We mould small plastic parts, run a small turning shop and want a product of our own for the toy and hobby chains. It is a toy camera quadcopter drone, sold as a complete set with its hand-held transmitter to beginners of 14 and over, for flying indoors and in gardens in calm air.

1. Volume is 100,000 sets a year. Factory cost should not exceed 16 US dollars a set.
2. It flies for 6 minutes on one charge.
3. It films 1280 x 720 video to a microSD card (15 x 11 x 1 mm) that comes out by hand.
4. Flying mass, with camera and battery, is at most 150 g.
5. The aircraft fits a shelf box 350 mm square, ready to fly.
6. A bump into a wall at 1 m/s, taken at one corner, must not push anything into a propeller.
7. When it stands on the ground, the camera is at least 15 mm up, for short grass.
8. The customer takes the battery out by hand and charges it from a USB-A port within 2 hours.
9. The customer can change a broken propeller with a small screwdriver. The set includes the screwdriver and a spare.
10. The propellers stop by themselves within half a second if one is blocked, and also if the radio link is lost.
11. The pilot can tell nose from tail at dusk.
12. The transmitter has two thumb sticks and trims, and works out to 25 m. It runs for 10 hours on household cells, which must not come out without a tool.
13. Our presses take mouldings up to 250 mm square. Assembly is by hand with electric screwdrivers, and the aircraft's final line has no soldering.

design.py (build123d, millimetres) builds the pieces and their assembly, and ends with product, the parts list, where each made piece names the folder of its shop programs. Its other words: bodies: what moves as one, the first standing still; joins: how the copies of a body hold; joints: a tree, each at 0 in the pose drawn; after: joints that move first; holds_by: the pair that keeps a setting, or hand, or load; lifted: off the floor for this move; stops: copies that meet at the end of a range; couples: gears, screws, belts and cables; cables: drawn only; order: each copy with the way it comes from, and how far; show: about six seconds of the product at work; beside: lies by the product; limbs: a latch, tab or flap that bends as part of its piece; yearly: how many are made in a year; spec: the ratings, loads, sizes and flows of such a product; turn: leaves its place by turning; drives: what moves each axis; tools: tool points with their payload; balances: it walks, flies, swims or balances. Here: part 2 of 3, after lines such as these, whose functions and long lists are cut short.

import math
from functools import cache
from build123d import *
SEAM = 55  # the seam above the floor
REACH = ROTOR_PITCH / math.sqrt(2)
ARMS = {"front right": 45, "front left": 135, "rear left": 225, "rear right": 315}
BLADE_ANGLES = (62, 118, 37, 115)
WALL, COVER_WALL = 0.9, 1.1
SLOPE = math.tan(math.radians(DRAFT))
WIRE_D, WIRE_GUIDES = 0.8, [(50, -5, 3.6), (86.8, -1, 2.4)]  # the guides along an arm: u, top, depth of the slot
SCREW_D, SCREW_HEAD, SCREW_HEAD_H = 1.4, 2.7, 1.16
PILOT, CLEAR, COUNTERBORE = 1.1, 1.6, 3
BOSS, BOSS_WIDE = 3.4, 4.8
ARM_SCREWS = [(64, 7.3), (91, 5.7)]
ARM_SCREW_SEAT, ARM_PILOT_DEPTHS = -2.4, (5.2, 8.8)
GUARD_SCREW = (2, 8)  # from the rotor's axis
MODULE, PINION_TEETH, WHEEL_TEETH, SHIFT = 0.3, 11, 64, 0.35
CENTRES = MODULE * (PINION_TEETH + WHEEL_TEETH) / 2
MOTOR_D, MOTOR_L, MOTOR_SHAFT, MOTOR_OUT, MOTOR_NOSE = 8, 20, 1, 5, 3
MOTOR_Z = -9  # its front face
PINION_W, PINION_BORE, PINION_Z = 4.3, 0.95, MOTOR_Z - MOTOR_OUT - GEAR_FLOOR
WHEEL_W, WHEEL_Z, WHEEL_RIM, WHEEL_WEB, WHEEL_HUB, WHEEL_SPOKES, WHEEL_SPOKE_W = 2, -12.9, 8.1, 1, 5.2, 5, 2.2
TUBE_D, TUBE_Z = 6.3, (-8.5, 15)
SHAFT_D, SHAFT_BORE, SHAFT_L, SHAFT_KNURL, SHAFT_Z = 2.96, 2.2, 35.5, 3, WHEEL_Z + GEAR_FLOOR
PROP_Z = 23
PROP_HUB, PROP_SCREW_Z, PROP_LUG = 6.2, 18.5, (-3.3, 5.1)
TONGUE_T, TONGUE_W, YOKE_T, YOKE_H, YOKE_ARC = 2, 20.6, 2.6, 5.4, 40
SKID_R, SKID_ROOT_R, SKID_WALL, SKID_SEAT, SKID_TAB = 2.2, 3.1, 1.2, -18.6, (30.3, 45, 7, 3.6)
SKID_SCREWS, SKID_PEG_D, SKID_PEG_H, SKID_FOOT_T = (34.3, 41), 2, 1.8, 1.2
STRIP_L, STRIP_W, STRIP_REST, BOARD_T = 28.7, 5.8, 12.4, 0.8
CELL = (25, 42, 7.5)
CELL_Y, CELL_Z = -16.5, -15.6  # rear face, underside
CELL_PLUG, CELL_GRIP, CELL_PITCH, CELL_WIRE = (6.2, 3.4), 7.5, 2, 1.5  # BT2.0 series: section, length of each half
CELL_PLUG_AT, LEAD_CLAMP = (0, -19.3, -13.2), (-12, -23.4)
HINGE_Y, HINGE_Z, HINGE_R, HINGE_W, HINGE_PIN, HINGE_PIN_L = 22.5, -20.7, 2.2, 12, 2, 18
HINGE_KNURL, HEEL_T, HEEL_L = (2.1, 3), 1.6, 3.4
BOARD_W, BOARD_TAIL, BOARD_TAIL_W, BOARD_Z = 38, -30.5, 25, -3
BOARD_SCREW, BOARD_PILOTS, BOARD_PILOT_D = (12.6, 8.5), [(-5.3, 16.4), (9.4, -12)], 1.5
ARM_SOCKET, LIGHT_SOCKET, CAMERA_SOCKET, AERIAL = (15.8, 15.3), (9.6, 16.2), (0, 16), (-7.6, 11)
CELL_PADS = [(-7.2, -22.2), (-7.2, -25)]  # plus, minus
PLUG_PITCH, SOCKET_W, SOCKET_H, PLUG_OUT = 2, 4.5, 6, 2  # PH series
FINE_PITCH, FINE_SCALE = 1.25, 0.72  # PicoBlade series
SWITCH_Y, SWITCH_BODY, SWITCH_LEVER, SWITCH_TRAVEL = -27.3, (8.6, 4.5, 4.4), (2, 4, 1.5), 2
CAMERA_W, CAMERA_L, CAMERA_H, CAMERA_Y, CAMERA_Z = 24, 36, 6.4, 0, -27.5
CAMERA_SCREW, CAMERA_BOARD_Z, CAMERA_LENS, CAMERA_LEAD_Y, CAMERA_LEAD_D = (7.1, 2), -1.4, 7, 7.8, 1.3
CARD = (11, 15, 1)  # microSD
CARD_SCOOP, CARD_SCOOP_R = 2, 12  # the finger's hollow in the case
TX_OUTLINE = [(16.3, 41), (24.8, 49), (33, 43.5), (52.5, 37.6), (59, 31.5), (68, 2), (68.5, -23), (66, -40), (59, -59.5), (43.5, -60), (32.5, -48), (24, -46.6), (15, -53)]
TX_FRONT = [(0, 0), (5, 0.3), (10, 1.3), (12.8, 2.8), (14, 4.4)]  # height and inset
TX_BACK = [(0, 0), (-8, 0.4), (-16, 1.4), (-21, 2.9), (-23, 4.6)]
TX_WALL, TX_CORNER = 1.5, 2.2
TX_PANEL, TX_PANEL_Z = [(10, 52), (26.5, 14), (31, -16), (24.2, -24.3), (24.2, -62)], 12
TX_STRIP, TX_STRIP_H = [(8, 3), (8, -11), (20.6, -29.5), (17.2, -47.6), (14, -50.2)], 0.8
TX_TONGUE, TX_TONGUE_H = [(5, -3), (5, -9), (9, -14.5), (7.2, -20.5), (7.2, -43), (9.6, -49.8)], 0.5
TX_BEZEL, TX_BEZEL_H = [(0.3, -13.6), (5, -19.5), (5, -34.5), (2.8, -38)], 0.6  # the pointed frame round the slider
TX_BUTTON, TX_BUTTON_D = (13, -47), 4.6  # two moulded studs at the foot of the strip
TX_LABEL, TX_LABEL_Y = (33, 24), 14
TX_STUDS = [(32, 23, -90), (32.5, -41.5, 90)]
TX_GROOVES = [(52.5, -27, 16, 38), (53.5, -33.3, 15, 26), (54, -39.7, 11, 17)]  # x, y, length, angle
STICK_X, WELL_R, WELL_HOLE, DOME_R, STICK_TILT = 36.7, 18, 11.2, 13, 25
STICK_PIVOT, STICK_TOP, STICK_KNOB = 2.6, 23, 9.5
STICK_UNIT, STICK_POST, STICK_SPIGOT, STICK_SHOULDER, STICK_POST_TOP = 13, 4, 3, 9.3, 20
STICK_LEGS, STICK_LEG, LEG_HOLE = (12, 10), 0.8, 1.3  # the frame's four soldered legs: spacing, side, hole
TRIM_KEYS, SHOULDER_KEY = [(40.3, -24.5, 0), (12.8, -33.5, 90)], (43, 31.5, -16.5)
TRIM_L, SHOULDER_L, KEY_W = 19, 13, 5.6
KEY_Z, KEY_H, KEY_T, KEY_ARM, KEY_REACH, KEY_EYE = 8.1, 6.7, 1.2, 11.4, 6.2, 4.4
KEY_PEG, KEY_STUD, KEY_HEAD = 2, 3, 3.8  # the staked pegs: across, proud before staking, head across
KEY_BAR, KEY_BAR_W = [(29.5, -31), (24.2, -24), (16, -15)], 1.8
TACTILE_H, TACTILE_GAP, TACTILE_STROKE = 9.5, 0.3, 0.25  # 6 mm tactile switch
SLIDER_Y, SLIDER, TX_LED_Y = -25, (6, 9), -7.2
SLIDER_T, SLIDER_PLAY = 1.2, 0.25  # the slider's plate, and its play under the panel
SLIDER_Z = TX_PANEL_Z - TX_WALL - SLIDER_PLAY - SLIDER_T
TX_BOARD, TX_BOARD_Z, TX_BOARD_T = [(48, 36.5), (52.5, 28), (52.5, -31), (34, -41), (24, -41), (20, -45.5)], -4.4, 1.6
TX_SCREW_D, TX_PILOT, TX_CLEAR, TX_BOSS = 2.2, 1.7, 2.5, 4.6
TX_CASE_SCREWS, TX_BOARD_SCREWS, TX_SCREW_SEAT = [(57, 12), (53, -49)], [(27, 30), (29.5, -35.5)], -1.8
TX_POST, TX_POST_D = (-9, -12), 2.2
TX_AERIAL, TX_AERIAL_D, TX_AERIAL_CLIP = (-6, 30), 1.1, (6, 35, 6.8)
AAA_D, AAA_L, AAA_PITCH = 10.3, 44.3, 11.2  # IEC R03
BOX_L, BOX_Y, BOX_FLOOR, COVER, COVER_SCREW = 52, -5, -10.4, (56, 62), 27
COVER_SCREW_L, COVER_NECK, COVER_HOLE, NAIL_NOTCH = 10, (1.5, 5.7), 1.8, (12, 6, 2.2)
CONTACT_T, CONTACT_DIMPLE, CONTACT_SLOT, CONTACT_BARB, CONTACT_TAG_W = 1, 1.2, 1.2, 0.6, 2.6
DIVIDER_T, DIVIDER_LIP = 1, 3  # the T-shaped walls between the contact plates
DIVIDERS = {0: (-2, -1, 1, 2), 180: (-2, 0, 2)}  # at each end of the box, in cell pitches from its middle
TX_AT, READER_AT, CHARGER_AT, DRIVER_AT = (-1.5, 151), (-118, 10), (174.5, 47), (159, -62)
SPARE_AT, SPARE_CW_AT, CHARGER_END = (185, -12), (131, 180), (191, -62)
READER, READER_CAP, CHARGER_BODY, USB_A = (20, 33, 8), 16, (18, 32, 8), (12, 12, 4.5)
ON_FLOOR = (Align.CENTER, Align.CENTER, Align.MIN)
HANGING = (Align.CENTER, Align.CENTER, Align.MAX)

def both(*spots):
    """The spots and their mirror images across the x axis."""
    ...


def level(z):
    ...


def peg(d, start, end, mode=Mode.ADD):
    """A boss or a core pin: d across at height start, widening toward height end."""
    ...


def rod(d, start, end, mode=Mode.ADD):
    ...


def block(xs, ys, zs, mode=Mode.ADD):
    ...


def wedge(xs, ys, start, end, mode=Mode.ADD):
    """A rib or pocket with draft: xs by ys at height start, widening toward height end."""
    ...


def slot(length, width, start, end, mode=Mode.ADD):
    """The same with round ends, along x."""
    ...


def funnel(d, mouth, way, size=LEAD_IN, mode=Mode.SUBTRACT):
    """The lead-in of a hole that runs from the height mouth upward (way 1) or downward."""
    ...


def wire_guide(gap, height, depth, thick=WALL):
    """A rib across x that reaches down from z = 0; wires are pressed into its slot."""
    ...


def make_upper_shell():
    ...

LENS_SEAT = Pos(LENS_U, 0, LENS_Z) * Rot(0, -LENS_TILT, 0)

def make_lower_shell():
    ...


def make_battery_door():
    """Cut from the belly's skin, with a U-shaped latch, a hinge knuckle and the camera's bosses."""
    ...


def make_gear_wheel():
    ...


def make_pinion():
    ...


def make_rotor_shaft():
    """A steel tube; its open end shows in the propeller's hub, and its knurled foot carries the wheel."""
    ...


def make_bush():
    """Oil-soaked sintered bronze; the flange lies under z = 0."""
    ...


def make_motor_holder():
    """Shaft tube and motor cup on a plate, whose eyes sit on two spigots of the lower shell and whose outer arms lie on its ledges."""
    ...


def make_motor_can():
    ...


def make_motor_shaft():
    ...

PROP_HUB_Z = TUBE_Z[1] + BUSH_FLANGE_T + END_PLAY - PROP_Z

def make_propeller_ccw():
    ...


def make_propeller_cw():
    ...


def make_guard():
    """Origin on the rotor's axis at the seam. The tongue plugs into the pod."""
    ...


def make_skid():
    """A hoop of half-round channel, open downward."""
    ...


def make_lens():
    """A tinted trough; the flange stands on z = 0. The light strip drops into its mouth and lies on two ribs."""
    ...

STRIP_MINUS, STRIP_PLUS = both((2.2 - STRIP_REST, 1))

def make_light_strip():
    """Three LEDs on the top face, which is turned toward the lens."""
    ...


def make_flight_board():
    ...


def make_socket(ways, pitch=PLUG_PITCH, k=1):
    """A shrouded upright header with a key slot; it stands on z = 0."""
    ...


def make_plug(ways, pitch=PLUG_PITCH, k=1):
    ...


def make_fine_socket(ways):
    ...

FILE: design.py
def make_fine_plug(ways):
    return make_plug(ways, FINE_PITCH, FINE_SCALE)


def cell_plug_nose(grow, mode):
    """One side is rounded, so that it goes in one way only."""
    with BuildSketch() as nose:
        Rectangle(CELL_PLUG[0] - 1.2 + grow, CELL_PLUG[1] - 1 + grow)
        fillet(nose.vertices().group_by(Axis.X)[0], 1)
    extrude(nose.sketch, amount=CELL_GRIP - 3, mode=mode)


def make_cell_socket():
    """It hangs on a lead; the mouth lies on z = 0."""
    with BuildPart() as socket:
        Box(*CELL_PLUG, CELL_GRIP, align=ON_FLOOR)
        fillet(socket.edges().filter_by(Axis.Z), 0.6)
        cell_plug_nose(0, Mode.SUBTRACT)
    return socket.part


def make_cell_plug():
    with BuildPart() as plug:
        Box(*CELL_PLUG, CELL_GRIP, align=HANGING)
        fillet(plug.edges().filter_by(Axis.Z), 0.6)
        cell_plug_nose(0.02, Mode.ADD)
    return plug.part


def make_switch_body():
    """A slide switch on its side; the lever points to -y."""
    length, deep, high = SWITCH_BODY
    with BuildPart() as body:
        Box(length, deep, high, align=ON_FLOOR)
        with Locations((0, -deep / 2, high / 2)):
            Box(SWITCH_LEVER[0] + SWITCH_TRAVEL + 0.02, 2, SWITCH_LEVER[2] + 0.2, mode=Mode.SUBTRACT)
    return body.part


def make_switch_lever():
    with BuildPart() as lever:
        with Locations((-SWITCH_TRAVEL / 2, -SWITCH_BODY[1] / 2 + 0.95, SWITCH_BODY[2] / 2)):
            Box(SWITCH_LEVER[0], SWITCH_LEVER[1] + 0.95, SWITCH_LEVER[2], align=(Align.CENTER, Align.MAX, Align.CENTER))
    return lever.part


def make_flight_cell():
    with BuildPart() as cell:
        Box(*CELL, align=(Align.CENTER, Align.MIN, Align.MIN))
        fillet(cell.edges().filter_by(Axis.Y), 2)
        chamfer(cell.faces().filter_by(Axis.Y).edges(), 0.4)
    return cell.part


def camera_body(side, wall=0):
    """Half of the camera's case from its seam, a rounded box that narrows toward the lens and is hollowed for a fingertip at the card."""
    w, l = CAMERA_W / 2, CAMERA_L / 2
    with BuildPart(mode=Mode.PRIVATE) as body:
        with BuildSketch() as plan:
            Polygon((-w, -l), (w, -l), (w, l - 12), (w - 4, l), (4 - w, l), (-w, l - 12), align=None)
            fillet(plan.vertices(), 4.5)
            offset(amount=-wall)
        extrude(amount=CAMERA_H - wall, taper=3)
        fillet(body.edges().group_by(Axis.Z)[-1], (3.2 if side < 0 else 1.8) - wall)
        with Locations((0, CARD_SCOOP - l - CARD_SCOOP_R)):
            Cone(CARD_SCOOP_R + wall, CARD_SCOOP_R + wall + 0.6, CAMERA_H, align=ON_FLOOR, mode=Mode.SUBTRACT)
    return body.part if side > 0 else body.part.mirror(Plane.XY)


def camera_notches():
    """The ways for lens, card and lead, which lie on the seam; the halves grip the lead."""
    with BuildPart(mode=Mode.PRIVATE) as notches:
        with Locations(Pos(0, CAMERA_L / 2) * Rot(90, 0, 0)):
            Cylinder(CAMERA_LENS / 2 + 0.1, 6)
        with Locations((0, -CAMERA_L / 2)):
            Box(CARD[0] + 1, 2 * CARD_SCOOP + 4, CARD[2] + 0.6)
        with Locations(Pos(CAMERA_W / 2, CAMERA_LEAD_Y) * Rot(0, 90, 0)):
            Cylinder(CAMERA_LEAD_D / 2, 6)
    return notches.part


def camera_half(side):
    add(camera_body(side))
    add([camera_body(side, COVER_WALL), camera_notches()], mode=Mode.SUBTRACT)


CAMERA_SCREWS = [(side * CAMERA_SCREW[0], CAMERA_SCREW[1]) for side in (1, -1)]


def make_camera_lid():
    floor = CAMERA_BOARD_Z + BOARD_T
    with BuildPart() as lid:
        camera_half(1)
        with Locations(*CAMERA_SCREWS):
            peg(BOSS + 0.15 + 2 * COVER_WALL, floor, CAMERA_H - 0.5)
            peg(BOSS + 0.15, floor + WALL, CAMERA_H, Mode.SUBTRACT)
            rod(CLEAR, floor, floor + WALL, Mode.SUBTRACT)
    return lid.part


def make_camera_tub():
    with BuildPart() as tub:
        camera_half(-1)
        with Locations(*CAMERA_SCREWS):
            peg(COUNTERBORE + 2 * COVER_WALL, CAMERA_BOARD_Z, -CAMERA_H + 0.6)
            peg(COUNTERBORE, CAMERA_BOARD_Z - 1, -CAMERA_H, Mode.SUBTRACT)
            rod(CLEAR, CAMERA_BOARD_Z - 1, CAMERA_BOARD_Z, Mode.SUBTRACT)
        with Locations((0, -7, -CAMERA_H - 1)), GridLocations(1, 2.8, 1, 4):  # vents under the video chip
            slot(8, 1.2, 3, 0, Mode.SUBTRACT)
    return tub.part


CARD_Y = -CAMERA_L / 2 - 0.8
MODULE_SOCKET = Pos(3, CAMERA_LEAD_Y) * Rot(0, 90, 0) * Rot(0, 0, 90)


def make_camera_module():
    top, front = CAMERA_BOARD_Z + BOARD_T, CAMERA_L / 2
    rear = CARD_SCOOP + COVER_WALL + 0.5 - front
    with BuildPart() as module:
        block((-9.5, 9.5), (rear, front - 11), (CAMERA_BOARD_Z, top))
        block((-6.5, 6.5), (rear, CARD_Y + CARD[1] + 2), (top, top + 1.6))  # push-push card socket
        block((-CARD[0] / 2 - 0.05, CARD[0] / 2 + 0.05), (-front, CARD_Y + CARD[1]), (-CARD[2] / 2, CARD[2] / 2 + 0.05), Mode.SUBTRACT)
        block((-3.5, 3.5), (-10, -3), (CAMERA_BOARD_Z - 1, CAMERA_BOARD_Z))  # video chip
        block((3, 10), (CAMERA_LEAD_Y - 2.6, front), (CAMERA_BOARD_Z, top), Mode.SUBTRACT)
        add(MODULE_SOCKET * make_fine_socket(3))
        block((-4, 4), (front - 11, front - 4.5), (-4, 4))  # sensor and lens holder
        with Locations(Rot(-90, 0, 0)):
            rod(CAMERA_LENS, front - 4.5, front + 1.2)
            with Locations((0, 0, front + 1.2)):
                Cone(1, 2.6, 0.9, align=HANGING, mode=Mode.SUBTRACT)
        with Locations(*CAMERA_SCREWS):
            rod(CLEAR, CAMERA_BOARD_Z, top, Mode.SUBTRACT)
    return module.part


def make_memory_card():
    with BuildPart() as card:
        Box(*CARD, align=(Align.CENTER, Align.MIN, Align.CENTER))
        fillet(card.edges().filter_by(Axis.Z), 0.8)
    return card.part


def make_hinge_pin():
    with BuildPart() as pin:
        rod(HINGE_PIN - 0.02, 0, HINGE_PIN_L)
        chamfer(pin.edges().filter_by(GeomType.CIRCLE), 0.15)
        rod(HINGE_KNURL[0] - 0.02, HINGE_PIN_L - HINGE_KNURL[1], HINGE_PIN_L - 0.2)
    return pin.part


@cache
def make_screw(length, d=SCREW_D):
    """A pan-head tapping screw with a cross recess."""
    k = d / SCREW_D
    with BuildPart() as screw:
        with BuildSketch(Plane.XZ):
            Polygon((0, -length), (0.15 * k, -length), (d / 2, 0.8 * d - length), (d / 2, 0), (SCREW_HEAD * k / 2, 0), (SCREW_HEAD * k / 2, 0.67 * k), (0.95 * k, SCREW_HEAD_H * k), (0, SCREW_HEAD_H * k), align=None)
        revolve(axis=Axis.Z)
        with Locations((0, 0, SCREW_HEAD_H * k)), PolarLocations(0, 2, 0, 180):
            Box(1.5 * k, 0.35 * k, 1.4 * k, mode=Mode.SUBTRACT)
    return screw.part


def make_cover_screw():
    """Captive: once its thread has cut through the cover, its neck turns freely there."""
    with BuildPart() as screw:
        add(make_screw(COVER_SCREW_L + 1, TX_SCREW_D))
        split(bisect_by=level(-COVER_SCREW_L))
        rod(TX_SCREW_D + 1, -COVER_NECK[1], 0, Mode.SUBTRACT)
        rod(COVER_NECK[0], -COVER_NECK[1], 0)
    return screw.part


# ======== Transmitter

def whole(half):
    """A closed outline from its right half, which runs from top to bottom."""
    return [*half, *[(-x, y) for x, y in half[::-1]]][::-1]


def paired(*spots):
    """The places (x, y[, angle]) on the right and their mirror images on the left."""
    return [Pos(side * x, y) * Rot(0, 0, side * sum(turn)) for x, y, *turn in spots for side in (1, -1)]


def inset(half, by):
    """The outline's corners, moved in so that each side moves by the same amount."""
    corners, moved = [Vector(p) for p in whole(half)], []
    for before, corner, after in zip([corners[-1], *corners], corners, [*corners[1:], corners[0]]):
        a, b = (Vector(0, 0, 1).cross(side.normalized()) for side in (corner - before, after - corner))
        moved.append(corner + (a + b) * by / (1 + a.dot(b)))
    return moved


def stack(half, rows, corner=0):
    """A solid through the outline at rows of (height, inset)."""
    wires = []
    for z, by in rows:
        face = Face(Wire.make_polygon(inset(half, by)))
        wires.append(Pos(0, 0, z) * (face.fillet_2d(corner, face.vertices()) if corner else face).outer_wire())
    return Solid.make_loft(wires, len(rows) == 2)


@cache
def handset_body(side, wall=0):
    """The front (side 1) or the back of the transmitter's case, or the room inside its wall."""
    rows = TX_FRONT if side > 0 else TX_BACK
    return stack(TX_OUTLINE, [(z * (1 - wall / abs(rows[-1][0])), by + wall * (1 - 0.5 * (z / rows[-1][0]) ** 8)) for z, by in rows], TX_CORNER)


def handset_panel(wall=0):
    """The sunken panel between the two grips."""
    return stack(TX_PANEL, [(TX_PANEL_Z - wall, 0.6 - wall), (TX_FRONT[-1][0] + 1, -0.9 - wall)])


def stick_wells():
    return Locations((STICK_X, 0), (-STICK_X, 0))


WELL_FLOOR = STICK_PIVOT + math.sqrt((DOME_R + 0.4) ** 2 - WELL_HOLE ** 2)


@cache
def transmitter_front_body():
    top, under = TX_FRONT[-1][0], TX_PANEL_Z - TX_WALL - 0.2
    with BuildPart() as well:
        with BuildSketch(Plane.XZ):
            Polygon((WELL_HOLE, WELL_FLOOR), (WELL_HOLE + 2.4, WELL_FLOOR), (WELL_R - 3.3, top - 0.6), (WELL_R - 1.5, under + 1.4), (WELL_R - 1.3, under), (WELL_R, under), (WELL_R, top - TX_WALL + 0.2),
                    (WELL_R - 3.4, top + 1.7), (WELL_R - 4.6, top + 1.7), (WELL_HOLE + 1.1, WELL_FLOOR + TX_WALL), (WELL_HOLE, WELL_FLOOR + 1.2), align=None)
        revolve(axis=Axis.Z)
    with BuildPart() as room:
        add(handset_body(1, TX_WALL))
        add(handset_panel(TX_WALL), mode=Mode.SUBTRACT)
        with Locations(*paired(*TX_CASE_SCREWS)):
            peg(TX_BOSS, -0.1, top, Mode.SUBTRACT)
    with BuildPart() as front:
        add(handset_body(1))
        add(handset_panel(), mode=Mode.SUBTRACT)
        add(room.part, mode=Mode.SUBTRACT)
        with BuildSketch(level(TX_PANEL_Z)):
            Polygon(*whole(TX_STRIP), align=None)
            with Locations((0, TX_LABEL_Y)):
                RectangleRounded(*TX_LABEL, 1.5)
        extrude(amount=TX_STRIP_H)
        with BuildSketch(level(TX_PANEL_Z)):
            Polygon(*whole(TX_TONGUE), align=None)
        extrude(amount=TX_STRIP_H + TX_TONGUE_H)
        with BuildSketch(level(TX_PANEL_Z + TX_STRIP_H + TX_TONGUE_H)):
            Polygon(*whole(TX_BEZEL), align=None)
        extrude(amount=TX_BEZEL_H)
        with Locations(*paired(TX_BUTTON)), Locations((0, 0, TX_PANEL_Z + TX_STRIP_H)):
            Cone(TX_BUTTON_D / 2, TX_BUTTON_D / 2 - 0.6, 0.7, align=ON_FLOOR)
        with BuildSketch(level(top)):
            with Locations(*[Pos(side * x, y) * Rot(0, 0, turn) for x, y, turn in TX_STUDS for side in (1, -1)]):
                RegularPolygon(3.8, 3)
        extrude(amount=0.7, taper=40)
        for x, y, length, angle in TX_GROOVES:
            with BuildSketch(level(top)):
                with Locations(*paired((x, y, angle))):
                    SlotOverall(length, 1.2)
            extrude(amount=-0.4, mode=Mode.SUBTRACT)
        with stick_wells():
            rod(2 * WELL_R - 1.5, 0, top + 1, Mode.SUBTRACT)
            add(well.part)
        for spots, length in ((TRIM_KEYS, TRIM_L), ([SHOULDER_KEY], SHOULDER_L)):
            with Locations(*paired(*spots)):
                slot(length + 1, KEY_W + 1, KEY_Z, top + 1, Mode.SUBTRACT)
        for spots, wall in ((TRIM_KEYS[:1], top - 1), (TRIM_KEYS[1:], TX_PANEL_Z - 1), ([SHOULDER_KEY], top - 1)):  # seats for the keys' eyes
            with Locations(*key_eyes(*spots)):
                peg(KEY_PEG + 1.2, KEY_Z + KEY_T, wall)
                peg(KEY_PEG, KEY_Z, KEY_Z + KEY_T)
        with Locations((0, SLIDER_Y)):
            Box(SLIDER[0] + 0.5, SLIDER[1] + SWITCH_TRAVEL + 0.5, 2 * top, mode=Mode.SUBTRACT)
        with Locations((0, TX_LED_Y)):
            rod(3.3, 0, top, Mode.SUBTRACT)
            funnel(3.3, TX_PANEL_Z + TX_STRIP_H + TX_TONGUE_H, -1, 0.9)
        with Locations(Pos(*TX_AERIAL_CLIP) * Pos(0, 0, -1.5) * Rot(180, 0, 0)):
            add(wire_guide(TX_AERIAL_D - 0.1, TX_PANEL_Z - TX_AERIAL_CLIP[2] + 0.5, 1.5 + TX_AERIAL_D / 2, TX_WALL - 0.3))
        with Locations(*paired(*TX_BOARD_SCREWS)):
            peg(TX_BOSS - 0.1, TX_BOARD_Z, top - 1)
            peg(TX_PILOT - 0.25, TX_PANEL_Z - TX_WALL, TX_BOARD_Z, Mode.SUBTRACT)
        with Locations(TX_POST):  # steadies the middle of the board
            peg(TX_POST_D, TX_BOARD_Z, TX_PANEL_Z - 1)
        with Locations(*paired(*TX_CASE_SCREWS)):
            peg(TX_PILOT - 0.15, top - TX_WALL - 1, -0.1, Mode.SUBTRACT)
    return front.part


def transmitter_front_moulding():
    """As moulded, with a stud under each eye of the keys."""
    with BuildPart() as front:
        add(transmitter_front_body())
        with Locations(*key_eyes(*TRIM_KEYS, SHOULDER_KEY)):
            peg(KEY_PEG - 2 * KEY_STUD * SLOPE, KEY_Z - KEY_STUD, KEY_Z)
    return front.part


def make_transmitter_front():
    """As fitted, with the studs staked into heads."""
    with BuildPart() as front:
        add(transmitter_front_body())
        with Locations(*key_eyes(*TRIM_KEYS, SHOULDER_KEY)):
            rod(KEY_HEAD, KEY_Z - KEY_STUD * ((KEY_PEG - KEY_STUD * SLOPE) / KEY_HEAD) ** 2, KEY_Z)
    return front.part


BOX_W, AAA_Z, COVER_WELL = 4 * AAA_PITCH + 0.4, BOX_FLOOR - AAA_D / 2 - 0.25, 2
AAA_START = BOX_L - 0.1 - CONTACT_T - CONTACT_DIMPLE - AAA_L
CONTACT_TAG, TX_SUPPLY_X = BOX_FLOOR - AAA_Z + TX_WALL + 1.2, -19
NAIL_SEAT = Pos(COVER[0] / 2 + NAIL_NOTCH[1] / 2 - 0.9, 0) * Rot(0, 0, 90)
TX_LIPS = [side * Pos(x, 0) for side in (Pos(0, TX_OUTLINE[0][1]), Pos(0, TX_OUTLINE[-1][1]) * Rot(0, 0, 180), *paired((68.25, -10.5, -89))) for x in (-8, 8)]


@cache
def back_openings():
    """What the cavity's steel forms in the transmitter's back: cell box, cover seat and screw wells."""
    bottom = TX_BACK[-1][0]
    with BuildPart() as tools:
        with Locations((0, BOX_Y)):
            wedge((-BOX_L / 2, BOX_L / 2), (-BOX_W / 2, BOX_W / 2), BOX_FLOOR, bottom)
            for k in (-1, 0, 1):  # ribs between the cells
                wedge((CONTACT_SLOT + 0.2 - BOX_L / 2, BOX_L / 2 - CONTACT_SLOT - 0.2), (k * AAA_PITCH - 0.65, k * AAA_PITCH + 0.65), AAA_Z + 2.3, BOX_FLOOR, Mode.SUBTRACT)
            for turn, pitches in DIVIDERS.items():  # each contact plate has a slot of its own, and its tags latch behind the floor
                end = Rot(0, 0, turn) * Pos(-BOX_L / 2, 0)
                with Locations(*[end * Pos(0, (k - 1.5) * AAA_PITCH) for k in range(4)]):
                    block((0, CONTACT_SLOT), (-CONTACT_TAG_W / 2 - 0.3, CONTACT_TAG_W / 2 + 0.3), (BOX_FLOOR - 0.1, BOX_FLOOR + TX_WALL + 0.3))
                with Locations(*[end * Pos(0, k * AAA_PITCH) for k in pitches]):
                    wedge((-1, CONTACT_SLOT + 0.5), (-DIVIDER_T / 2, DIVIDER_T / 2), 2 * AAA_Z - BOX_FLOOR, BOX_FLOOR, Mode.SUBTRACT)
                    wedge((CONTACT_SLOT + 0.1, CONTACT_SLOT + 0.1 + DIVIDER_T), (-DIVIDER_LIP / 2, DIVIDER_LIP / 2), 2 * AAA_Z - BOX_FLOOR, BOX_FLOOR, Mode.SUBTRACT)
            with BuildSketch(level(bottom - 1)), Locations((0, BOX_Y)):
                RectangleRounded(COVER[0] + 0.4, COVER[1] + 0.4, 2.2)
            extrude(amount=TX_WALL + 1)
            with Locations(*both((0, COVER_SCREW))):
                rod(7.2, bottom, bottom + COVER_WELL + 1.2)
                peg(TX_CLEAR, bottom + COVER_WELL + COVER_NECK[1], bottom)  # takes the thread of the undone screw
            with Locations(NAIL_SEAT):
                slot(*NAIL_NOTCH[:2], bottom + NAIL_NOTCH[2], bottom - 1)
        with Locations(*paired(*TX_CASE_SCREWS)):
            peg(TX_BOSS, TX_SCREW_SEAT, bottom - 1)
    return tools.part


def make_transmitter_back():
    bottom = TX_BACK[-1][0]
    with BuildPart() as room:
        add(handset_body(-1, TX_WALL))
        with Locations((0, BOX_Y)):
            wedge((-BOX_L / 2 - TX_WALL, BOX_L / 2 + TX_WALL), (-BOX_W / 2 - TX_WALL, BOX_W / 2 + TX_WALL), BOX_FLOOR + TX_WALL, bottom, Mode.SUBTRACT)
            block((-COVER[0] / 2 - TX_WALL, COVER[0] / 2 + TX_WALL), (-COVER[1] / 2 - TX_WALL, COVER[1] / 2 + TX_WALL), (bottom, bottom + 2 * TX_WALL - 0.2), Mode.SUBTRACT)
            with Locations(*both((0, COVER_SCREW))):
                rod(9.6, bottom, bottom + COVER_WELL + 2.4, Mode.SUBTRACT)
                with Locations(Rot(0, 0, 90)):
                    slot(TX_BOSS + 2.6, TX_BOSS, bottom + COVER_WELL + COVER_SCREW_L + 0.6, bottom, Mode.SUBTRACT)
            with Locations(NAIL_SEAT):
                slot(NAIL_NOTCH[0] + 2 * TX_WALL, NAIL_NOTCH[1] + 2 * TX_WALL, bottom + NAIL_NOTCH[2] + TX_WALL, bottom, Mode.SUBTRACT)
        with Locations(*paired(*TX_CASE_SCREWS)):
            peg(TX_BOSS + 2.2, 0.1, bottom, Mode.SUBTRACT)
        with Locations(*TX_LIPS):
            wedge((-0.6, 0.6), (-TX_WALL - 2.5, 1), 0.1, bottom, Mode.SUBTRACT)
    with BuildPart() as back:
        add(handset_body(-1))
        add(room.part, mode=Mode.SUBTRACT)
        add(back_openings(), mode=Mode.SUBTRACT)
        with Locations(*TX_LIPS):  # lips that locate the front
            block((-0.6, 0.6), (-TX_WALL - 2.5, -TX_WALL - 0.3), (0, 1.5))
        with Locations(*paired(*TX_CASE_SCREWS)):
            rod(TX_CLEAR, TX_SCREW_SEAT, 0, Mode.SUBTRACT)
        with Locations(*[(0, BOX_Y + side * COVER_SCREW) for side in (1, -1)]):
            rod(TX_PILOT, bottom, BOX_FLOOR + 1, Mode.SUBTRACT)
    return back.part


def make_cell_cover():
    """Its outer face lies on z = 0."""
    with BuildPart() as cover:
        with BuildSketch():
            RectangleRounded(*COVER, 2)
        extrude(amount=TX_WALL)
        with Locations(*both((0, COVER_SCREW))):
            rod(6.9, 0, COVER_WELL + 1.2)
            rod(TX_BOSS, 0, COVER_WELL, Mode.SUBTRACT)
            rod(COVER_HOLE, 0, COVER_WELL + 1.2, Mode.SUBTRACT)
        with GridLocations(24, 1, 2, 1):  # ribs that keep the cells down
            Box(1, BOX_W - 2, AAA_Z - AAA_D / 2 - TX_BACK[-1][0] - 0.25, align=ON_FLOOR)
    return cover.part


def make_transmitter_board():
    with BuildPart() as board:
        with BuildSketch():
            Polygon(*whole(TX_BOARD), align=None)
            with Locations(*paired(*TX_BOARD_SCREWS)):
                Circle(TX_CLEAR / 2, mode=Mode.SUBTRACT)
            with stick_wells(), GridLocations(*STICK_LEGS, 2, 2):
                Circle(LEG_HOLE / 2, mode=Mode.SUBTRACT)
        extrude(amount=TX_BOARD_T)
    return board.part


def make_stick_dome():
    """A spherical shield about the stick's pivot; its hub stands on the lever's shoulder."""
    lip = DOME_R * math.cos(math.radians(80))
    with BuildPart() as dome:
        Sphere(DOME_R)
        Sphere(DOME_R - 1.2, mode=Mode.SUBTRACT)
        split(bisect_by=level(lip))
        rod(STICK_SPIGOT + 2.6, STICK_SHOULDER, DOME_R)
        peg(STICK_SPIGOT + 0.1, STICK_SHOULDER, DOME_R, Mode.SUBTRACT)
    return dome.part


GRIP_FLOOR = STICK_TOP - 1.2


def make_stick_grip():
    """It has teeth for the thumb; a screw in its top draws it and the dome down on the lever."""
    bore, neck, knob, high = STICK_SPIGOT / 2 + 0.05, STICK_SPIGOT / 2 + 1.4, STICK_KNOB / 2, STICK_TOP - DOME_R
    floor, roof = GRIP_FLOOR - DOME_R, STICK_POST_TOP - DOME_R + 0.3
    with BuildPart() as grip:
        with BuildSketch(Plane.XZ):
            Polygon((bore + 0.35, 0), (neck, 0), (neck + 0.2, high - 5), (knob, high - 2), (knob, floor), (knob - 0.8, high), (knob - 2, high), (knob - 2.7, floor), (CLEAR / 2, floor),
                    (CLEAR / 2, roof), (bore, roof), (bore + roof * SLOPE, 0.3), align=None)
        revolve(axis=Axis.Z)
        with PolarLocations(knob - 1.4, 8), Locations((0, 0, high)):
            Cone(0.5, 0.3, 0.5, align=ON_FLOOR)
    return grip.part


KEY_FOOT = TX_BOARD_Z + TACTILE_H + TACTILE_GAP - KEY_Z
KEY_BEND = (KEY_W / 2 + 0.9 + KEY_ARM - KEY_EYE / 2) / 2  # from a key to the middle of its spring arm
TRIM_TILT, SHOULDER_TILT = (round(math.degrees((TACTILE_GAP + TACTILE_STROKE) / lever), 1) for lever in (KEY_REACH + KEY_T / 2, KEY_BEND + 1.3))


def key(length):
    """A hollow key with a flange, on a spring arm that ends in an eye."""
    with BuildPart(mode=Mode.PRIVATE) as part:
        slot(length - 0.15, KEY_W - 0.15, KEY_H, 0)
        fillet(part.edges().group_by(Axis.Z)[-1], 0.9)
        with BuildSketch():
            SlotOverall(length + 1.8, KEY_W + 1.8)
            Rectangle(1.6, KEY_ARM, align=(Align.CENTER, Align.MAX))
            with Locations((0, -KEY_ARM)):
                Circle(KEY_EYE / 2)
        extrude(amount=KEY_T)
        slot(length - 2.4, KEY_W - 2.4, KEY_H - 1.2, 0, Mode.SUBTRACT)
        with Locations(*([(KEY_REACH, 0), (-KEY_REACH, 0)] if length == TRIM_L else [(0, 0)])):  # ribs that bear on the switches
            wedge((-KEY_T / 2 - 0.1, KEY_T / 2 + 0.1), (-KEY_W / 2 + 0.6, KEY_W / 2 - 0.6), 0, KEY_H - 1)
            wedge((-KEY_T / 2, KEY_T / 2), (-1.3, 1.3), KEY_FOOT, 0)
        if length == TRIM_L:
            slot(TRIM_L / 2, 2.2, KEY_H + 0.8, KEY_H - 0.2)
    return part.part


def key_eyes(*spots):
    return [(place * Pos(0, -KEY_ARM)).position for place in paired(*spots)]


def key_bar(*half):
    """The flat bar that carries the keys, from its right half."""
    corners = [*[Vector(corner) for corner in half], *[Vector(-x, y) for x, y, *_ in half[::-1]]]
    with BuildSketch(mode=Mode.PRIVATE) as bar:
        for a, b in zip(corners, corners[1:]):
            SlotArc(Edge.make_line(a, b), KEY_BAR_W)
    return bar.sketch


def make_trim_keys():
    outer, _, inner, _ = eyes = key_eyes(*TRIM_KEYS)
    with BuildPart() as keys:
        extrude(key_bar(outer, KEY_BAR[0], inner, *KEY_BAR[1:]), KEY_T, dir=(0, 0, 1))
        with Locations(*paired(*TRIM_KEYS)):
            add(key(TRIM_L))
        with Locations(*eyes):
            rod(KEY_PEG + 0.2, 0, KEY_T, Mode.SUBTRACT)
    return keys.part


def make_shoulder_keys():
    eyes = key_eyes(SHOULDER_KEY)
    with BuildPart() as keys:
        extrude(key_bar((eyes[0].X, eyes[0].Y - (KEY_EYE - KEY_BAR_W) / 2 - 0.1)), KEY_T, dir=(0, 0, 1))
        with Locations(*paired(SHOULDER_KEY)):
            add(key(SHOULDER_L))
        with Locations(*eyes):
            rod(KEY_PEG + 0.2, 0, KEY_T, Mode.SUBTRACT)
    return keys.part


def make_slider():
    """The power switch's knob; its plate stands on z = 0 and rides under the panel, which keeps it upright, and its socket reaches down to the lever."""
    tip, high = TX_BOARD_Z + SWITCH_BODY[1] + SWITCH_LEVER[1] - SLIDER_Z, KEY_Z + KEY_H - SLIDER_Z
    x, y = SWITCH_LEVER[2] / 2 - 0.02, SWITCH_LEVER[0] / 2 - 0.02
    with BuildPart() as slider:
        Box(SLIDER[0] + 2.4, SLIDER[1] + 2 * SWITCH_TRAVEL + 2, SLIDER_T, align=ON_FLOOR)
        wedge((0.1 - SLIDER[0] / 2, SLIDER[0] / 2 - 0.1), (0.1 - SLIDER[1] / 2, SLIDER[1] / 2 - 0.1), high, 1)
        with Locations((0, 0, high)), GridLocations(1, 2.6, 1, 3):
            Box(SLIDER[0] - 1.2, 1.2, 0.6, align=ON_FLOOR)
        wedge((-x - 1.1, x + 1.1), (-y - 1.1, y + 1.1), tip - 2.8, 0.5)
        block((-x, x), (-y, y), (tip - 2.8, tip), Mode.SUBTRACT)
        wedge((0.2 - x, x - 0.2), (0.2 - y, y - 0.2), high - 1.5, tip, Mode.SUBTRACT)
    return slider.part


def make_stick_unit():
    """The frame with its four legs, and its two potentiometers, about the pivot."""
    half, floor = STICK_UNIT / 2, TX_BOARD_Z - STICK_PIVOT
    with BuildPart() as unit:
        block((-half, half), (-half, half), (floor, 2))
        block((half, half + 2.6), (-4.2, 4.2), (floor, 2.6))
        block((-4.2, 4.2), (half, half + 2.6), (floor, 2.6))
        block((1 - half, half - 1), (1 - half, half - 1), (floor + 1, 2), Mode.SUBTRACT)
        with Locations((0, 0, floor)), GridLocations(*STICK_LEGS, 2, 2):
            Box(STICK_LEG, STICK_LEG, TX_BOARD_T + 1, align=HANGING)
        with Locations(Rot(0, 90, 0)):
            rod(2.06, -half, half, Mode.SUBTRACT)
    return unit.part


def make_stick_gimbal():
    with BuildPart() as gimbal:
        Box(STICK_UNIT - 2.1, 6.4, 3)
        with Locations(Rot(0, 90, 0)):
            rod(2, -STICK_UNIT / 2 + 0.1, STICK_UNIT / 2 - 0.1)
        Box(7.4, STICK_POST + 0.1, 3, mode=Mode.SUBTRACT)
        with Locations(Rot(90, 0, 0)):
            rod(1.56, -3.2, 3.2, Mode.SUBTRACT)
    return gimbal.part


def make_stick_lever():
    with BuildPart() as lever:
        rod(STICK_POST, -1.5, STICK_SHOULDER)
        rod(STICK_SPIGOT, STICK_SHOULDER, STICK_POST_TOP)
        chamfer(lever.edges().group_by(Axis.Z)[-1], 0.3)
        rod(PILOT, STICK_POST_TOP - 6, STICK_POST_TOP, Mode.SUBTRACT)
        with Locations(Rot(90, 0, 0)):
            rod(1.5, -3.1, 3.1)
    return lever.part


def make_pilot_lamp():
    high = TX_PANEL_Z - TX_BOARD_Z
    with BuildPart() as lamp:
        rod(3, 0, high + 1.8)
        fillet(lamp.edges().group_by(Axis.Z)[-1], 1.4)
        rod(4, 0, high - 2.5)
    return lamp.part


def make_aaa_cell():
    with BuildPart() as cell:
        rod(AAA_D, 0, AAA_L - 1.2)
        chamfer(cell.edges().filter_by(GeomType.CIRCLE), 0.4)
        rod(3.7, AAA_L - 1.2, AAA_L)
    return cell.part


def make_contact(*poles):
    """A rimmed plate on x = 0 with a dimple for each plus pole, a conical spring for each minus pole, and a barbed tag at each."""
    width, catch = len(poles) * AAA_PITCH - DIVIDER_T - 0.4, BOX_FLOOR - AAA_Z + TX_WALL + 0.05
    with BuildPart() as tag:
        block((CONTACT_T - 0.3, CONTACT_T), (-CONTACT_TAG_W / 2, CONTACT_TAG_W / 2), (AAA_D / 2, CONTACT_TAG + (0.6 if len(poles) == 1 else 0.3)))
        with BuildSketch(Plane.XZ), Locations((CONTACT_T, 0)):
            Polygon((0, CONTACT_TAG), (-0.3, CONTACT_TAG), (CONTACT_BARB - 0.3, catch), (CONTACT_BARB, catch), align=None)
        extrude(amount=CONTACT_TAG_W / 4, both=True)
    with BuildPart() as contact:
        block((0, CONTACT_T), (-width / 2, width / 2), (AAA_Z - BOX_FLOOR, BOX_FLOOR - AAA_Z))
        block((0, CONTACT_T - 0.3), (0.3 - width / 2, width / 2 - 0.3), (-AAA_D, AAA_D), Mode.SUBTRACT)
        for k, pole in enumerate(poles):
            place = Pos(0, (k - (len(poles) - 1) / 2) * AAA_PITCH)
            add(place * tag.part)
            with Locations(place * Pos(CONTACT_T, 0) * Rot(0, 90, 0)):
                reach = CONTACT_DIMPLE if pole > 0 else AAA_START - CONTACT_T + 0.2
                Cone(3.2, 1.8, reach, align=ON_FLOOR)
                Cone(2.8, 1.4, reach - 0.3, align=ON_FLOOR, mode=Mode.SUBTRACT)
    return contact.part


# ======== Packed with the set

def make_usb_plug():
    """USB-A, pointing to +y."""
    with BuildPart() as plug:
        Box(*USB_A, align=(Align.CENTER, Align.MIN, Align.CENTER))
        block((0.3 - USB_A[0] / 2, USB_A[0] / 2 - 0.3), (3, USB_A[1]), (0, USB_A[2] / 2 - 0.3), Mode.SUBTRACT)
        with Locations((0, USB_A[1] - 6.2, USB_A[2] / 2)), GridLocations(5.6, 1, 2, 1):
            Box(2.5, 2, 1, mode=Mode.SUBTRACT)
    return plug.part


def make_card_reader():
    with BuildPart() as reader:
        Box(*READER, align=(Align.CENTER, Align.MAX, Align.MIN))
        fillet(reader.edges().filter_by(Axis.Y), 2.5)
        with Locations((0, -READER[1], READER[2] / 2)):
            Box(CARD[0] + 0.4, 2 * CARD[1] - 4, CARD[2] + 0.2, mode=Mode.SUBTRACT)
            Cylinder(3.5, READER[2], mode=Mode.SUBTRACT)
    return reader.part


def make_reader_cap():
    with BuildPart() as cap:
        Box(READER[0], READER_CAP, READER[2], align=(Align.CENTER, Align.MIN, Align.CENTER))
        fillet(cap.edges().filter_by(Axis.Y), 2.5)
        Box(USB_A[0], USB_A[1] + 1, USB_A[2], align=(Align.CENTER, Align.MIN, Align.CENTER), mode=Mode.SUBTRACT)
        with Locations((0, READER_CAP + 1.5)):
            Cylinder(3.5, READER[2], mode=Mode.SUBTRACT)
    return cap.part


def make_charger():
    with BuildPart() as charger:
        Box(*CHARGER_BODY, align=(Align.CENTER, Align.MAX, Align.MIN))
        fillet(charger.edges(), 1.8)
    return charger.part


def make_screwdriver():
    with BuildPart() as driver:
        rod(10, 0, 28)
        fillet(driver.edges().filter_by(GeomType.CIRCLE), 3)
        rod(2.5, 28, 58)
        chamfer(driver.edges().group_by(Axis.Z)[-1], 1)
    return driver.part


# ======== Places

AIRFRAME = Pos(0, 0, SEAM)
FLIP = Rot(180, 0, 0)
arms = [AIRFRAME * Rot(0, 0, angle) for angle in ARMS.values()]
pods = [arm * Pos(REACH, 0) for arm in arms]
motors = [pod * Pos(-CENTRES, 0, MOTOR_Z) * FLIP for pod in pods]
rotors = [pod * Rot(0, 0, blade - arm) for pod, blade, arm in zip(pods, BLADE_ANGLES, ARMS.values())]
strips = [arm * LENS_SEAT * Pos(0, 0, BOARD_T) * FLIP for arm in arms]
skids = [AIRFRAME, AIRFRAME * Rot(0, 0, 180)]
board_top = AIRFRAME * Pos(0, 0, BOARD_Z + BOARD_T)
QUARTERS = [(1, 1), (-1, 1), (-1, -1), (1, -1)]

arm_sockets = [board_top * Pos(x * ARM_SOCKET[0], y * ARM_SOCKET[1]) * Rot(0, 0, -90 * x) for x, y in QUARTERS]
light_sockets = [board_top * Pos(x * LIGHT_SOCKET[0], y * LIGHT_SOCKET[1]) * Rot(0, 0, 90 - 90 * y) for x, y in QUARTERS]
cell_socket = AIRFRAME * Pos(*CELL_PLUG_AT) * Rot(0, -90, 0)
camera_socket = board_top * Pos(*CAMERA_SOCKET)
power_switch = board_top * Pos(0, SWITCH_Y)
camera = AIRFRAME * Pos(0, CAMERA_Y, CAMERA_Z)
handset = Pos(*TX_AT, -TX_BACK[-1][0])
pivots = [handset * Pos(side * STICK_X, 0, STICK_PIVOT) for side in (-1, 1)]
sticks = [pivots[0] * Rot(STICK_TILT, 0, 0), pivots[1]]
handset_switch = handset * Pos(0, SLIDER_Y, TX_BOARD_Z + SWITCH_BODY[1] / 2) * Rot(0, 0, 90) * Rot(-90, 0, 0) * Pos(0, 0, -SWITCH_BODY[2] / 2)
keyboard = handset * Pos(0, 0, KEY_Z)
cell_box = handset * Pos(0, BOX_Y, AAA_Z)
box_ends = [cell_box * Rot(0, 0, turn) * Pos(-BOX_L / 2 + 0.05, 0) for turn in (0, 180)]
charger = Pos(*CHARGER_AT) * Rot(0, 0, -19)
charger_socket = Pos(*CHARGER_END, CELL_PLUG[1] / 2) * Rot(-90, 0, 0) * Pos(0, 0, -CELL_GRIP)

if __name__ == "__main__":
    holder, bush, can, motor_shaft, pinion, wheel, shaft = make_motor_holder(), make_bush(), make_motor_can(), make_motor_shaft(), make_pinion(), make_gear_wheel(), make_rotor_shaft()
    ccw, cw, guard, skid, lens, strip = make_propeller_ccw(), make_propeller_cw(), make_guard(), make_skid(), make_lens(), make_light_strip()
    arm_socket, arm_plug, light_socket, light_plug = make_socket(2), make_plug(2), make_fine_socket(2), make_fine_plug(2)
    dome, grip, aaa, link = make_stick_dome(), make_stick_grip(), make_aaa_cell(), make_contact(-1, 1)
    stick_unit, stick_gimbal, stick_lever = make_stick_unit(), make_stick_gimbal(), make_stick_lever()
    assembly = Compound(children=[
        AIRFRAME * make_lower_shell(),  # Lower shell-1
        AIRFRAME * make_upper_shell(),  # Upper shell-1
        *[pod * holder for pod in pods],  # Motor holder
        *[pod * place * bush for place in (Pos(0, 0, TUBE_Z[0]), Pos(0, 0, TUBE_Z[1]) * FLIP) for pod in pods],  # Bush
        *[motor * can for motor in motors[0::2]],  # Motor can CCW
        *[motor * can for motor in motors[1::2]],  # Motor can CW
        *[motor * motor_shaft for motor in motors[0::2]],  # Motor shaft CCW
        *[motor * motor_shaft for motor in motors[1::2]],  # Motor shaft CW
        *[pod * Pos(-CENTRES, 0, PINION_Z) * pinion for pod in pods],  # Pinion
        *[pod * Pos(0, 0, WHEEL_Z) * Rot(0, 0, 180 / WHEEL_TEETH) * wheel for pod in pods],  # Gear wheel
        *[rotor * Pos(0, 0, SHAFT_Z) * shaft for rotor in rotors],  # Rotor shaft
        *[rotor * Pos(0, 0, PROP_Z) * ccw for rotor in rotors[0::2]],  # Propeller CCW
        *[rotor * Pos(0, 0, PROP_Z) * cw for rotor in rotors[1::2]],  # Propeller CW
        *[rotor * Pos(0, PROP_LUG[0], PROP_SCREW_Z) * Rot(90, 0, 0) * make_screw(8) for rotor in rotors],  # Propeller screw
        *[pod * guard for pod in pods],  # Guard
        *[pod * Pos(u, v, TONGUE_T + 1) * make_screw(6) for pod in pods for u, v in both(GUARD_SCREW)],  # Guard screw
        *[arm * Pos(u, v, ARM_SCREW_SEAT) * FLIP * make_screw(6) for arm in arms for u, v in both(*ARM_SCREWS)],  # Shell screw
        *[arm * LENS_SEAT * lens for arm in arms[:2]],  # Front lens
        *[arm * LENS_SEAT * lens for arm in arms[2:]],  # Rear lens
        *[place * strip for place in strips],  # Light strip
        *[place * skid for place in skids],  # Skid
        *[arm * Pos(u, 0, SKID_SEAT - SKID_FOOT_T) * FLIP * make_screw(6) for arm in arms for u in SKID_SCREWS],  # Skid screw
        AIRFRAME * Pos(0, 0, BOARD_Z) * make_flight_board(),  # Flight board-1
        *[board_top * Pos(x * BOARD_SCREW[0], y * BOARD_SCREW[1]) * make_screw(4) for x, y in QUARTERS],  # Board screw
        *[place * arm_socket for place in arm_sockets],  # Arm socket
        *[place * arm_plug for place in arm_sockets],  # Arm plug
        *[place * light_socket for place in light_sockets],  # Light socket
        *[place * light_plug for place in light_sockets],  # Light plug
        cell_socket * make_cell_socket(),  # Cell socket-1
        cell_socket * make_cell_plug(),  # Cell plug-1
        camera_socket * make_fine_socket(3),  # Camera socket-1
        *[place * make_fine_plug(3) for place in (camera_socket, camera * MODULE_SOCKET)],  # Camera plug
        power_switch * make_switch_body(),  # Power switch-1
        power_switch * make_switch_lever(),  # Power switch lever-1
        AIRFRAME * Pos(0, CELL_Y, CELL_Z) * make_flight_cell(),  # Flight cell-1
        AIRFRAME * make_battery_door(),  # Battery door-1
        AIRFRAME * Pos(-HINGE_PIN_L / 2, HINGE_Y, HINGE_Z) * Rot(0, 90, 0) * make_hinge_pin(),  # Hinge pin-1
        camera * make_camera_lid(),  # Camera lid-1
        camera * make_camera_tub(),  # Camera tub-1
        camera * make_camera_module(),  # Camera module-1
        camera * Pos(0, CARD_Y) * make_memory_card(),  # Memory card-1
        *[camera * Pos(x, y, CAMERA_BOARD_Z - 1) * FLIP * make_screw(6) for x, y in CAMERA_SCREWS],  # Camera screw
        handset * make_transmitter_front(),  # Transmitter front-1
        handset * make_transmitter_back(),  # Transmitter back-1
        handset * Pos(0, BOX_Y, TX_BACK[-1][0]) * make_cell_cover(),  # Cell cover-1
        handset * Pos(0, 0, TX_BOARD_Z - TX_BOARD_T) * make_transmitter_board(),  # Transmitter board-1
        pivots[0] * stick_unit,  # Throttle unit-1
        sticks[0] * stick_gimbal,  # Throttle gimbal-1
        sticks[0] * stick_lever,  # Throttle lever-1
        pivots[1] * stick_unit,  # Stick unit-1
        sticks[1] * stick_gimbal,  # Stick gimbal-1
        sticks[1] * stick_lever,  # Stick lever-1
        *[stick * dome for stick in sticks],  # Stick dome
        *[stick * Pos(0, 0, DOME_R) * grip for stick in sticks],  # Stick grip
        *[stick * Pos(0, 0, GRIP_FLOOR) * make_screw(6) for stick in sticks],  # Stick screw
        keyboard * make_trim_keys(),  # Trim keys-1
        keyboard * make_shoulder_keys(),  # Shoulder keys-1
        handset_switch * make_switch_body(),  # Transmitter switch-1
        handset_switch * make_switch_lever(),  # Transmitter switch lever-1
        handset * Pos(0, SLIDER_Y - SWITCH_TRAVEL / 2, SLIDER_Z) * make_slider(),  # Slider-1
        handset * Pos(0, TX_LED_Y, TX_BOARD_Z) * make_pilot_lamp(),  # Pilot lamp-1
        *[box_ends[k % 2] * Pos(0, (1 - k % 2 * 2) * (k - 1.5) * AAA_PITCH) * Pos(AAA_START, 0) * Rot(0, 90, 0) * aaa for k in range(4)],  # AAA cell
        *[box_ends[1] * Pos(0, side * AAA_PITCH) * link for side in (1, -1)],  # Link contact
        box_ends[0] * make_contact(1, -1),  # Middle link contact-1
        box_ends[0] * Pos(0, -1.5 * AAA_PITCH) * make_contact(-1),  # Minus contact-1
        box_ends[0] * Pos(0, 1.5 * AAA_PITCH) * make_contact(1),  # Plus contact-1
        *[handset * place * Pos(0, 0, TX_SCREW_SEAT) * FLIP * make_screw(6.5, TX_SCREW_D) for place in paired(*TX_CASE_SCREWS)],  # Case screw
        *[handset * place * Pos(0, 0, TX_BOARD_Z - TX_BOARD_T) * FLIP * make_screw(6.5, TX_SCREW_D) for place in paired(*TX_BOARD_SCREWS)],  # Transmitter board screw
        *[handset * Pos(0, BOX_Y + side * COVER_SCREW, TX_BACK[-1][0] + COVER_WELL) * FLIP * make_cover_screw() for side in (1, -1)],  # Cover screw
        Pos(*READER_AT) * make_card_reader(),  # Card reader-1
        Pos(*READER_AT, READER[2] / 2) * make_usb_plug(),  # Reader plug-1
        Pos(*READER_AT, READER[2] / 2) * make_reader_cap(),  # Reader cap-1
        charger * make_charger(),  # Charger-1
        charger * Pos(0, 0, CHARGER_BODY[2] / 2) * make_usb_plug(),  # Charger plug-1
        charger_socket * make_cell_socket(),  # Charger socket-1
        Pos(*DRIVER_AT, 5) * Rot(-90, 0, 0) * make_screwdriver(),  # Screwdriver-1
        Pos(*SPARE_AT, -PROP_HUB_Z) * Rot(0, 0, 86) * ccw,  # Spare propeller CCW-1
        Pos(*SPARE_CW_AT, -PROP_HUB_Z) * cw,  # Spare propeller CW-1
    ])


# ======== Product

def spot(place, *xyz):
    return [round(c, 2) for c in (place * Pos(*xyz)).position]


def way(place, *xyz):
    return [round(c, 3) for c in ((place * Pos(*xyz)).position - place.position).normalized()]


def through(place, point, direction, body="frame"):
    return [body, spot(place, *point), way(place, *direction)]


def copies(name, *numbers):
    return [f"{name}-{n}" for n in (range(1, numbers[0] + 1) if len(numbers) == 1 else numbers)]


def put(names, direction, travel):
    return {"put": [names] if isinstance(names, str) else names, "from": direction, "travel": travel}


def made(folder, material, finish, **more):
    return {"folder": folder, "material": material, "finish": finish, **more}


def bought(name, material, finish, grams, **more):
    return {"bought": name, "material": material, "finish": finish, "grams": grams, **more}


def spun(angle):
    """Diagonal rotors turn the same way."""
    return {f"{name} rotor": angle * spin for name, spin in zip(ARMS, (1, -1, 1, -1))}


def key_box(place, length):
    """All of a key that moves on its spring arm."""
    room = (place * extrude(SlotOverall(length + 2.2, KEY_W + 2.2), KEY_H + 1, both=True)).bounding_box()
    return [list(room.min), list(room.max)]


def motor_wires(k):
    """From one arm's plug through both wire guides and between the bosses, to the motor's brush cap."""
    arm, wires = arms[k], []
    (first, first_top, first_depth), (second, second_top, second_depth) = WIRE_GUIDES
    for pin, colour in zip((-1, 1), (("white", "black"), ("red", "blue"))[k % 2]):
        v = -pin * WIRE_D / 2
        wires.append({"d": WIRE_D, "finish": f"{colour} plastic", "through": [
            through(arm_sockets[k], (pin * PLUG_PITCH / 2, 0, SOCKET_H + PLUG_OUT), (0, 0, 1)), through(arm, (28, v, 10.3), (1, 0, 0)), through(arm, (38, v, 1), (1, 0, -1.4)),
            through(arm, (first, v, first_top - first_depth + 2 * WIRE_D), (1, 0, 0)), through(arm, (70, v, -4.5), (1, 0, 0.15)),
            through(arm, (second, v, second_top - second_depth + WIRE_D), (1, 0, 0.2)), through(arm, (91.3, v, 3.5), (0.1, 0, 1)), through(arm, (92.4, 2 * v, 9.5), (0.4, 0, 1)),
            through(arm, (REACH - CENTRES - 2.5, 3 * v, 12.3), (1, 0, 0)), through(motors[k], (1.6, -3.3 * v, -MOTOR_L + 0.4), (1, 0, 1))]})
    return wires


def light_wires(k):
    """From one arm's light plug through the inner wire guide, under the motor's pair, to the strip's pads."""
    (u, top, depth), side = WIRE_GUIDES[0], QUARTERS[k][0] * QUARTERS[k][1]
    return [{"d": WIRE_D, "finish": f"{colour} plastic", "through": [
        through(light_sockets[k], (pin * FINE_PITCH / 2, 0, FINE_PLUG_END), (0, 0, 1)), through(arms[k], (23, 5.5 * side - pin * WIRE_D / 2, 7.5), (1, 0, 0)),
        through(arms[k], (35, 2 * side - pin * WIRE_D / 2, -2), (1, -0.3 * side, -1.2)), through(arms[k], (u, -pin * WIRE_D / 2, top - depth + WIRE_D), (1, 0, 0)),
        through(strips[k], (*pad, 0), (1, 0, 1))]} for pin, pad, colour in ((-1, STRIP_PLUS, "yellow"), (1, STRIP_MINUS, "grey"))]


def supply_leads(pole, colour):
    """One pole (1 is plus) from the cell to its plug, and from the socket to the board. Each lead has a loop, so that the pair lifts out of the bay to be parted."""
    z, lift = CELL_PLUG_AT[2] + pole * CELL_PITCH / 2, pole * CELL_WIRE / 2
    to_plug = [((CELL[0] / 2 - 1.5, CELL_Y, -9.7 + lift), (1, -0.7, 0)), ((15, CELL_Y - 1, -9.7 + lift), (1, 0.15, 0)), ((21.5, -15.5, -9.7 + lift), (1, 0, 0)), ((26.5, -20.5, -10 + lift), (0, -1, 0)),
               ((21.5, -25, -10.8 + lift), (-1, 0, -0.2)), ((14.4, -21.3, z + 0.6), (-1, 0.6, -0.15))]
    to_board = [((-14.4, -18, z + 0.3), (-1, 0.3, 0.1)), ((-22, -14.5, -11.5 + lift), (-1, 0, 0.2)), ((-27 + lift, -19.5, -9.5 + lift), (0, -1, 0.3)),
                ((-21.5, -24.5 + lift, -6), (1, 0, 0.3)), ((LEAD_CLAMP[0], LEAD_CLAMP[1] + lift, BOARD_Z - CELL_WIRE), (1, 0, 0)), ((*CELL_PADS[pole < 0], BOARD_Z), (1, 0, 0.8))]
    ends = [through(cell_socket, (pole * CELL_PITCH / 2, 0, side * CELL_GRIP), (0, 0, 1)) for side in (-1, 1)]
    return [{"d": CELL_WIRE, "finish": f"{colour} silicone", "through": points}
            for points in ([*[through(AIRFRAME, *point) for point in to_plug], ends[0]], [ends[1], *[through(AIRFRAME, *point) for point in to_board]])]


def cell_wire(side, colour):
    """From a contact's tag to the transmitter's board, with a loop in the grip that lets the case open."""
    y = BOX_Y + side * 1.5 * AAA_PITCH
    loop = [((-38, y, -11), (-1, 0, -0.3)), ((-46, y - side * 7, -13), (0, -side, 0)), ((-38, y - side * 13, -10.5), (1, 0, 0.4)), ((-26, y - side * 9, -7.9), (1, side * 0.7, 0)),
            ((TX_SUPPLY_X, y, TX_BOARD_Z - TX_BOARD_T), (0.5, side, 0.7))]
    return {"d": 1, "finish": f"{colour} plastic", "through": [through(box_ends[0], (CONTACT_T / 2, y - BOX_Y, CONTACT_TAG), (-1, 0, 0)), *[through(handset, *point) for point in loop]]}


UP, DOWN = [0, 0, 1], [0, 0, -1]
WHITE = "#eeeaf0 plastic"
MOTOR = "coreless motor 8 x 20, shaft 1, 3.7 V, 45000 rpm"
MOTOR_HANDS = {"CCW": f"{MOTOR}, anticlockwise, white and black leads", "CW": f"{MOTOR}, clockwise, red and blue leads"}  # seen from the shaft's end
CANS, MOTOR_SHAFTS = ([f"Motor {part} {hand}-{n}" for n in (1, 2) for hand in MOTOR_HANDS] for part in ("can", "shaft"))
SWITCH = "slide switch SPDT, 8.6 x 4.4, 2 mm travel, lever 4, right angle, 0.1 A"
PROPELLERS = ["Propeller CCW-1", "Propeller CW-1", "Propeller CCW-2", "Propeller CW-2"]
LENSES = copies("Front lens", 2) + copies("Rear lens", 2)
ROTORS = [(n, name) for n, name in enumerate(ARMS, 1)]
CELL_TILT, CELL_SLIDE, LATCH_BEND = 12, 7, 8
FINE_PLUG_END = (SOCKET_H + PLUG_OUT) * FINE_SCALE
BLACK = "#23272a plastic"
STICK = "two-axis stick unit on four legs, 2 x 5k potentiometers, 25 degrees each way"
STICKS = {"Throttle": f"{STICK}, friction brake fore and aft, centring spring sideways", "Stick": f"{STICK}, centring springs on both axes"}
TX_SWITCH = "slide switch SPDT, 8.6 x 4.4, 2 mm travel, lever 4, 0.1 A"
CARD_READER, CHARGER = "USB-A microSD card reader", "USB-A charging lead for one lithium cell, 4.2 V 0.5 A"
HANDS = [(1, "left", "Throttle"), (2, "right", "Stick")]
CONTACTS = [*copies("Link contact", 2), "Middle link contact-1", "Minus contact-1", "Plus contact-1"]
KEYS = ["Trim keys-1", "Shoulder keys-1"]
SOCKETS = [*copies("Arm socket", 4), *copies("Light socket", 4), "Camera socket-1"]

product = {
    "name": "Toy camera quadcopter with transmitter",
    "yearly": 100000,
    "balances": True,
    "pieces": {
        "Lower shell": made("lower_shell", "ABS", WHITE),
        "Upper shell": made("upper_shell", "ABS", WHITE),
        "Motor holder": made("motor_holder", "PA6", "#e4e1d6 plastic"),
        "Bush": bought("miniature flanged sintered bush 3 x 4.5 x 3, flange 5.5 x 0.5", "sintered bronze SINT-A50, oil-soaked", "bronze", 0.2),
        **{f"Motor can {hand}": bought(motor, "steel, nickel plated", "nickel", 4.66) for hand, motor in MOTOR_HANDS.items()},
        **{f"Motor shaft {hand}": bought(motor, "stainless steel", "steel", 0.18) for hand, motor in MOTOR_HANDS.items()},
        "Pinion": made("pinion", "acetal (POM)", "#f2f0e6 plastic"),
        "Gear wheel": made("gear_wheel", "acetal (POM)", "#f2f0e6 plastic"),
        "Rotor shaft": made("rotor_shaft", "mild steel S235", "blackened steel"),
        "Propeller CCW": made("propeller_ccw", "PP", WHITE),
        "Propeller CW": made("propeller_cw", "PP", WHITE),
        "Guard": made("guard", "PP", WHITE),
        "Skid": made("skid", "PA6", WHITE),
        "Front lens": made("lens", "PS", "#e8605a plastic"),
        "Rear lens": made("lens", "PS", "#2fae8c plastic"),
        "Light strip": made("light_strip", "FR4", "white plastic"),
        "Flight board": made("flight_board", "FR4", "red plastic"),
        "Battery door": made("battery_door", "ABS", WHITE),
        "Camera lid": made("camera_lid", "ABS", WHITE),
        "Camera tub": made("camera_tub", "ABS", WHITE),
        "Camera module": bought("camera module 1280 x 720 with lens and push-push microSD socket, 3.7 V 0.7 W", "FR4, glass and plastic", "black plastic", 2.8),
        "Memory card": bought("microSD card 4 GB", "epoxy", "black plastic", 0.25),
        "Flight cell": bought("lithium polymer pouch cell 752542, 3.7 V, 500 mAh, 25C, with protection board, two leads", "cell in aluminium foil", "aluminium", 14),
        "Arm socket": bought("header, 2 mm pitch, 2 ways, 2 A, keyed", "PA6", "white plastic", 0.13),
        "Arm plug": bought("crimp plug, 2 mm pitch, 2 ways, 2 A, keyed", "PA6", "white plastic", 0.1),
        "Light socket": bought("header, 1.25 mm pitch, 2 ways, 1 A, keyed", "PA6", "white plastic", 0.04),
        "Light plug": bought("crimp plug, 1.25 mm pitch, 2 ways, 1 A, keyed", "PA6", "white plastic", 0.03),
        "Cell socket": bought("BT2.0 in-line battery socket, two 1 mm round pins, 9 A, keyed", "PA6", "white plastic", 0.25),
        "Cell plug": bought("BT2.0 in-line battery plug, two 1 mm round contacts, 9 A, keyed", "PA6", "white plastic", 0.25),
        "Camera socket": bought("header, 1.25 mm pitch, 3 ways, 1 A, keyed", "PA6", "white plastic", 0.06),
        "Camera plug": bought("crimp plug, 1.25 mm pitch, 3 ways, 1 A, keyed", "PA6", "white plastic", 0.05),
        "Power switch": bought(SWITCH, "zinc steel", "zinc steel", 0.37),
        "Power switch lever": bought(SWITCH, "pom", "black plastic", 0.04),
        "Hinge pin": bought("knurled hinge pin 2 x 18, straight knurl at one end", "steel, nickel plated", "nickel", 0.44),
        "Propeller screw": {"bought": "TAPPING 1.4x8"},
        "Board screw": {"bought": "TAPPING 1.4x4"},
        **{f"{name} screw": {"bought": "TAPPING 1.4x6"} for name in ("Guard", "Shell", "Skid", "Camera", "Stick")},
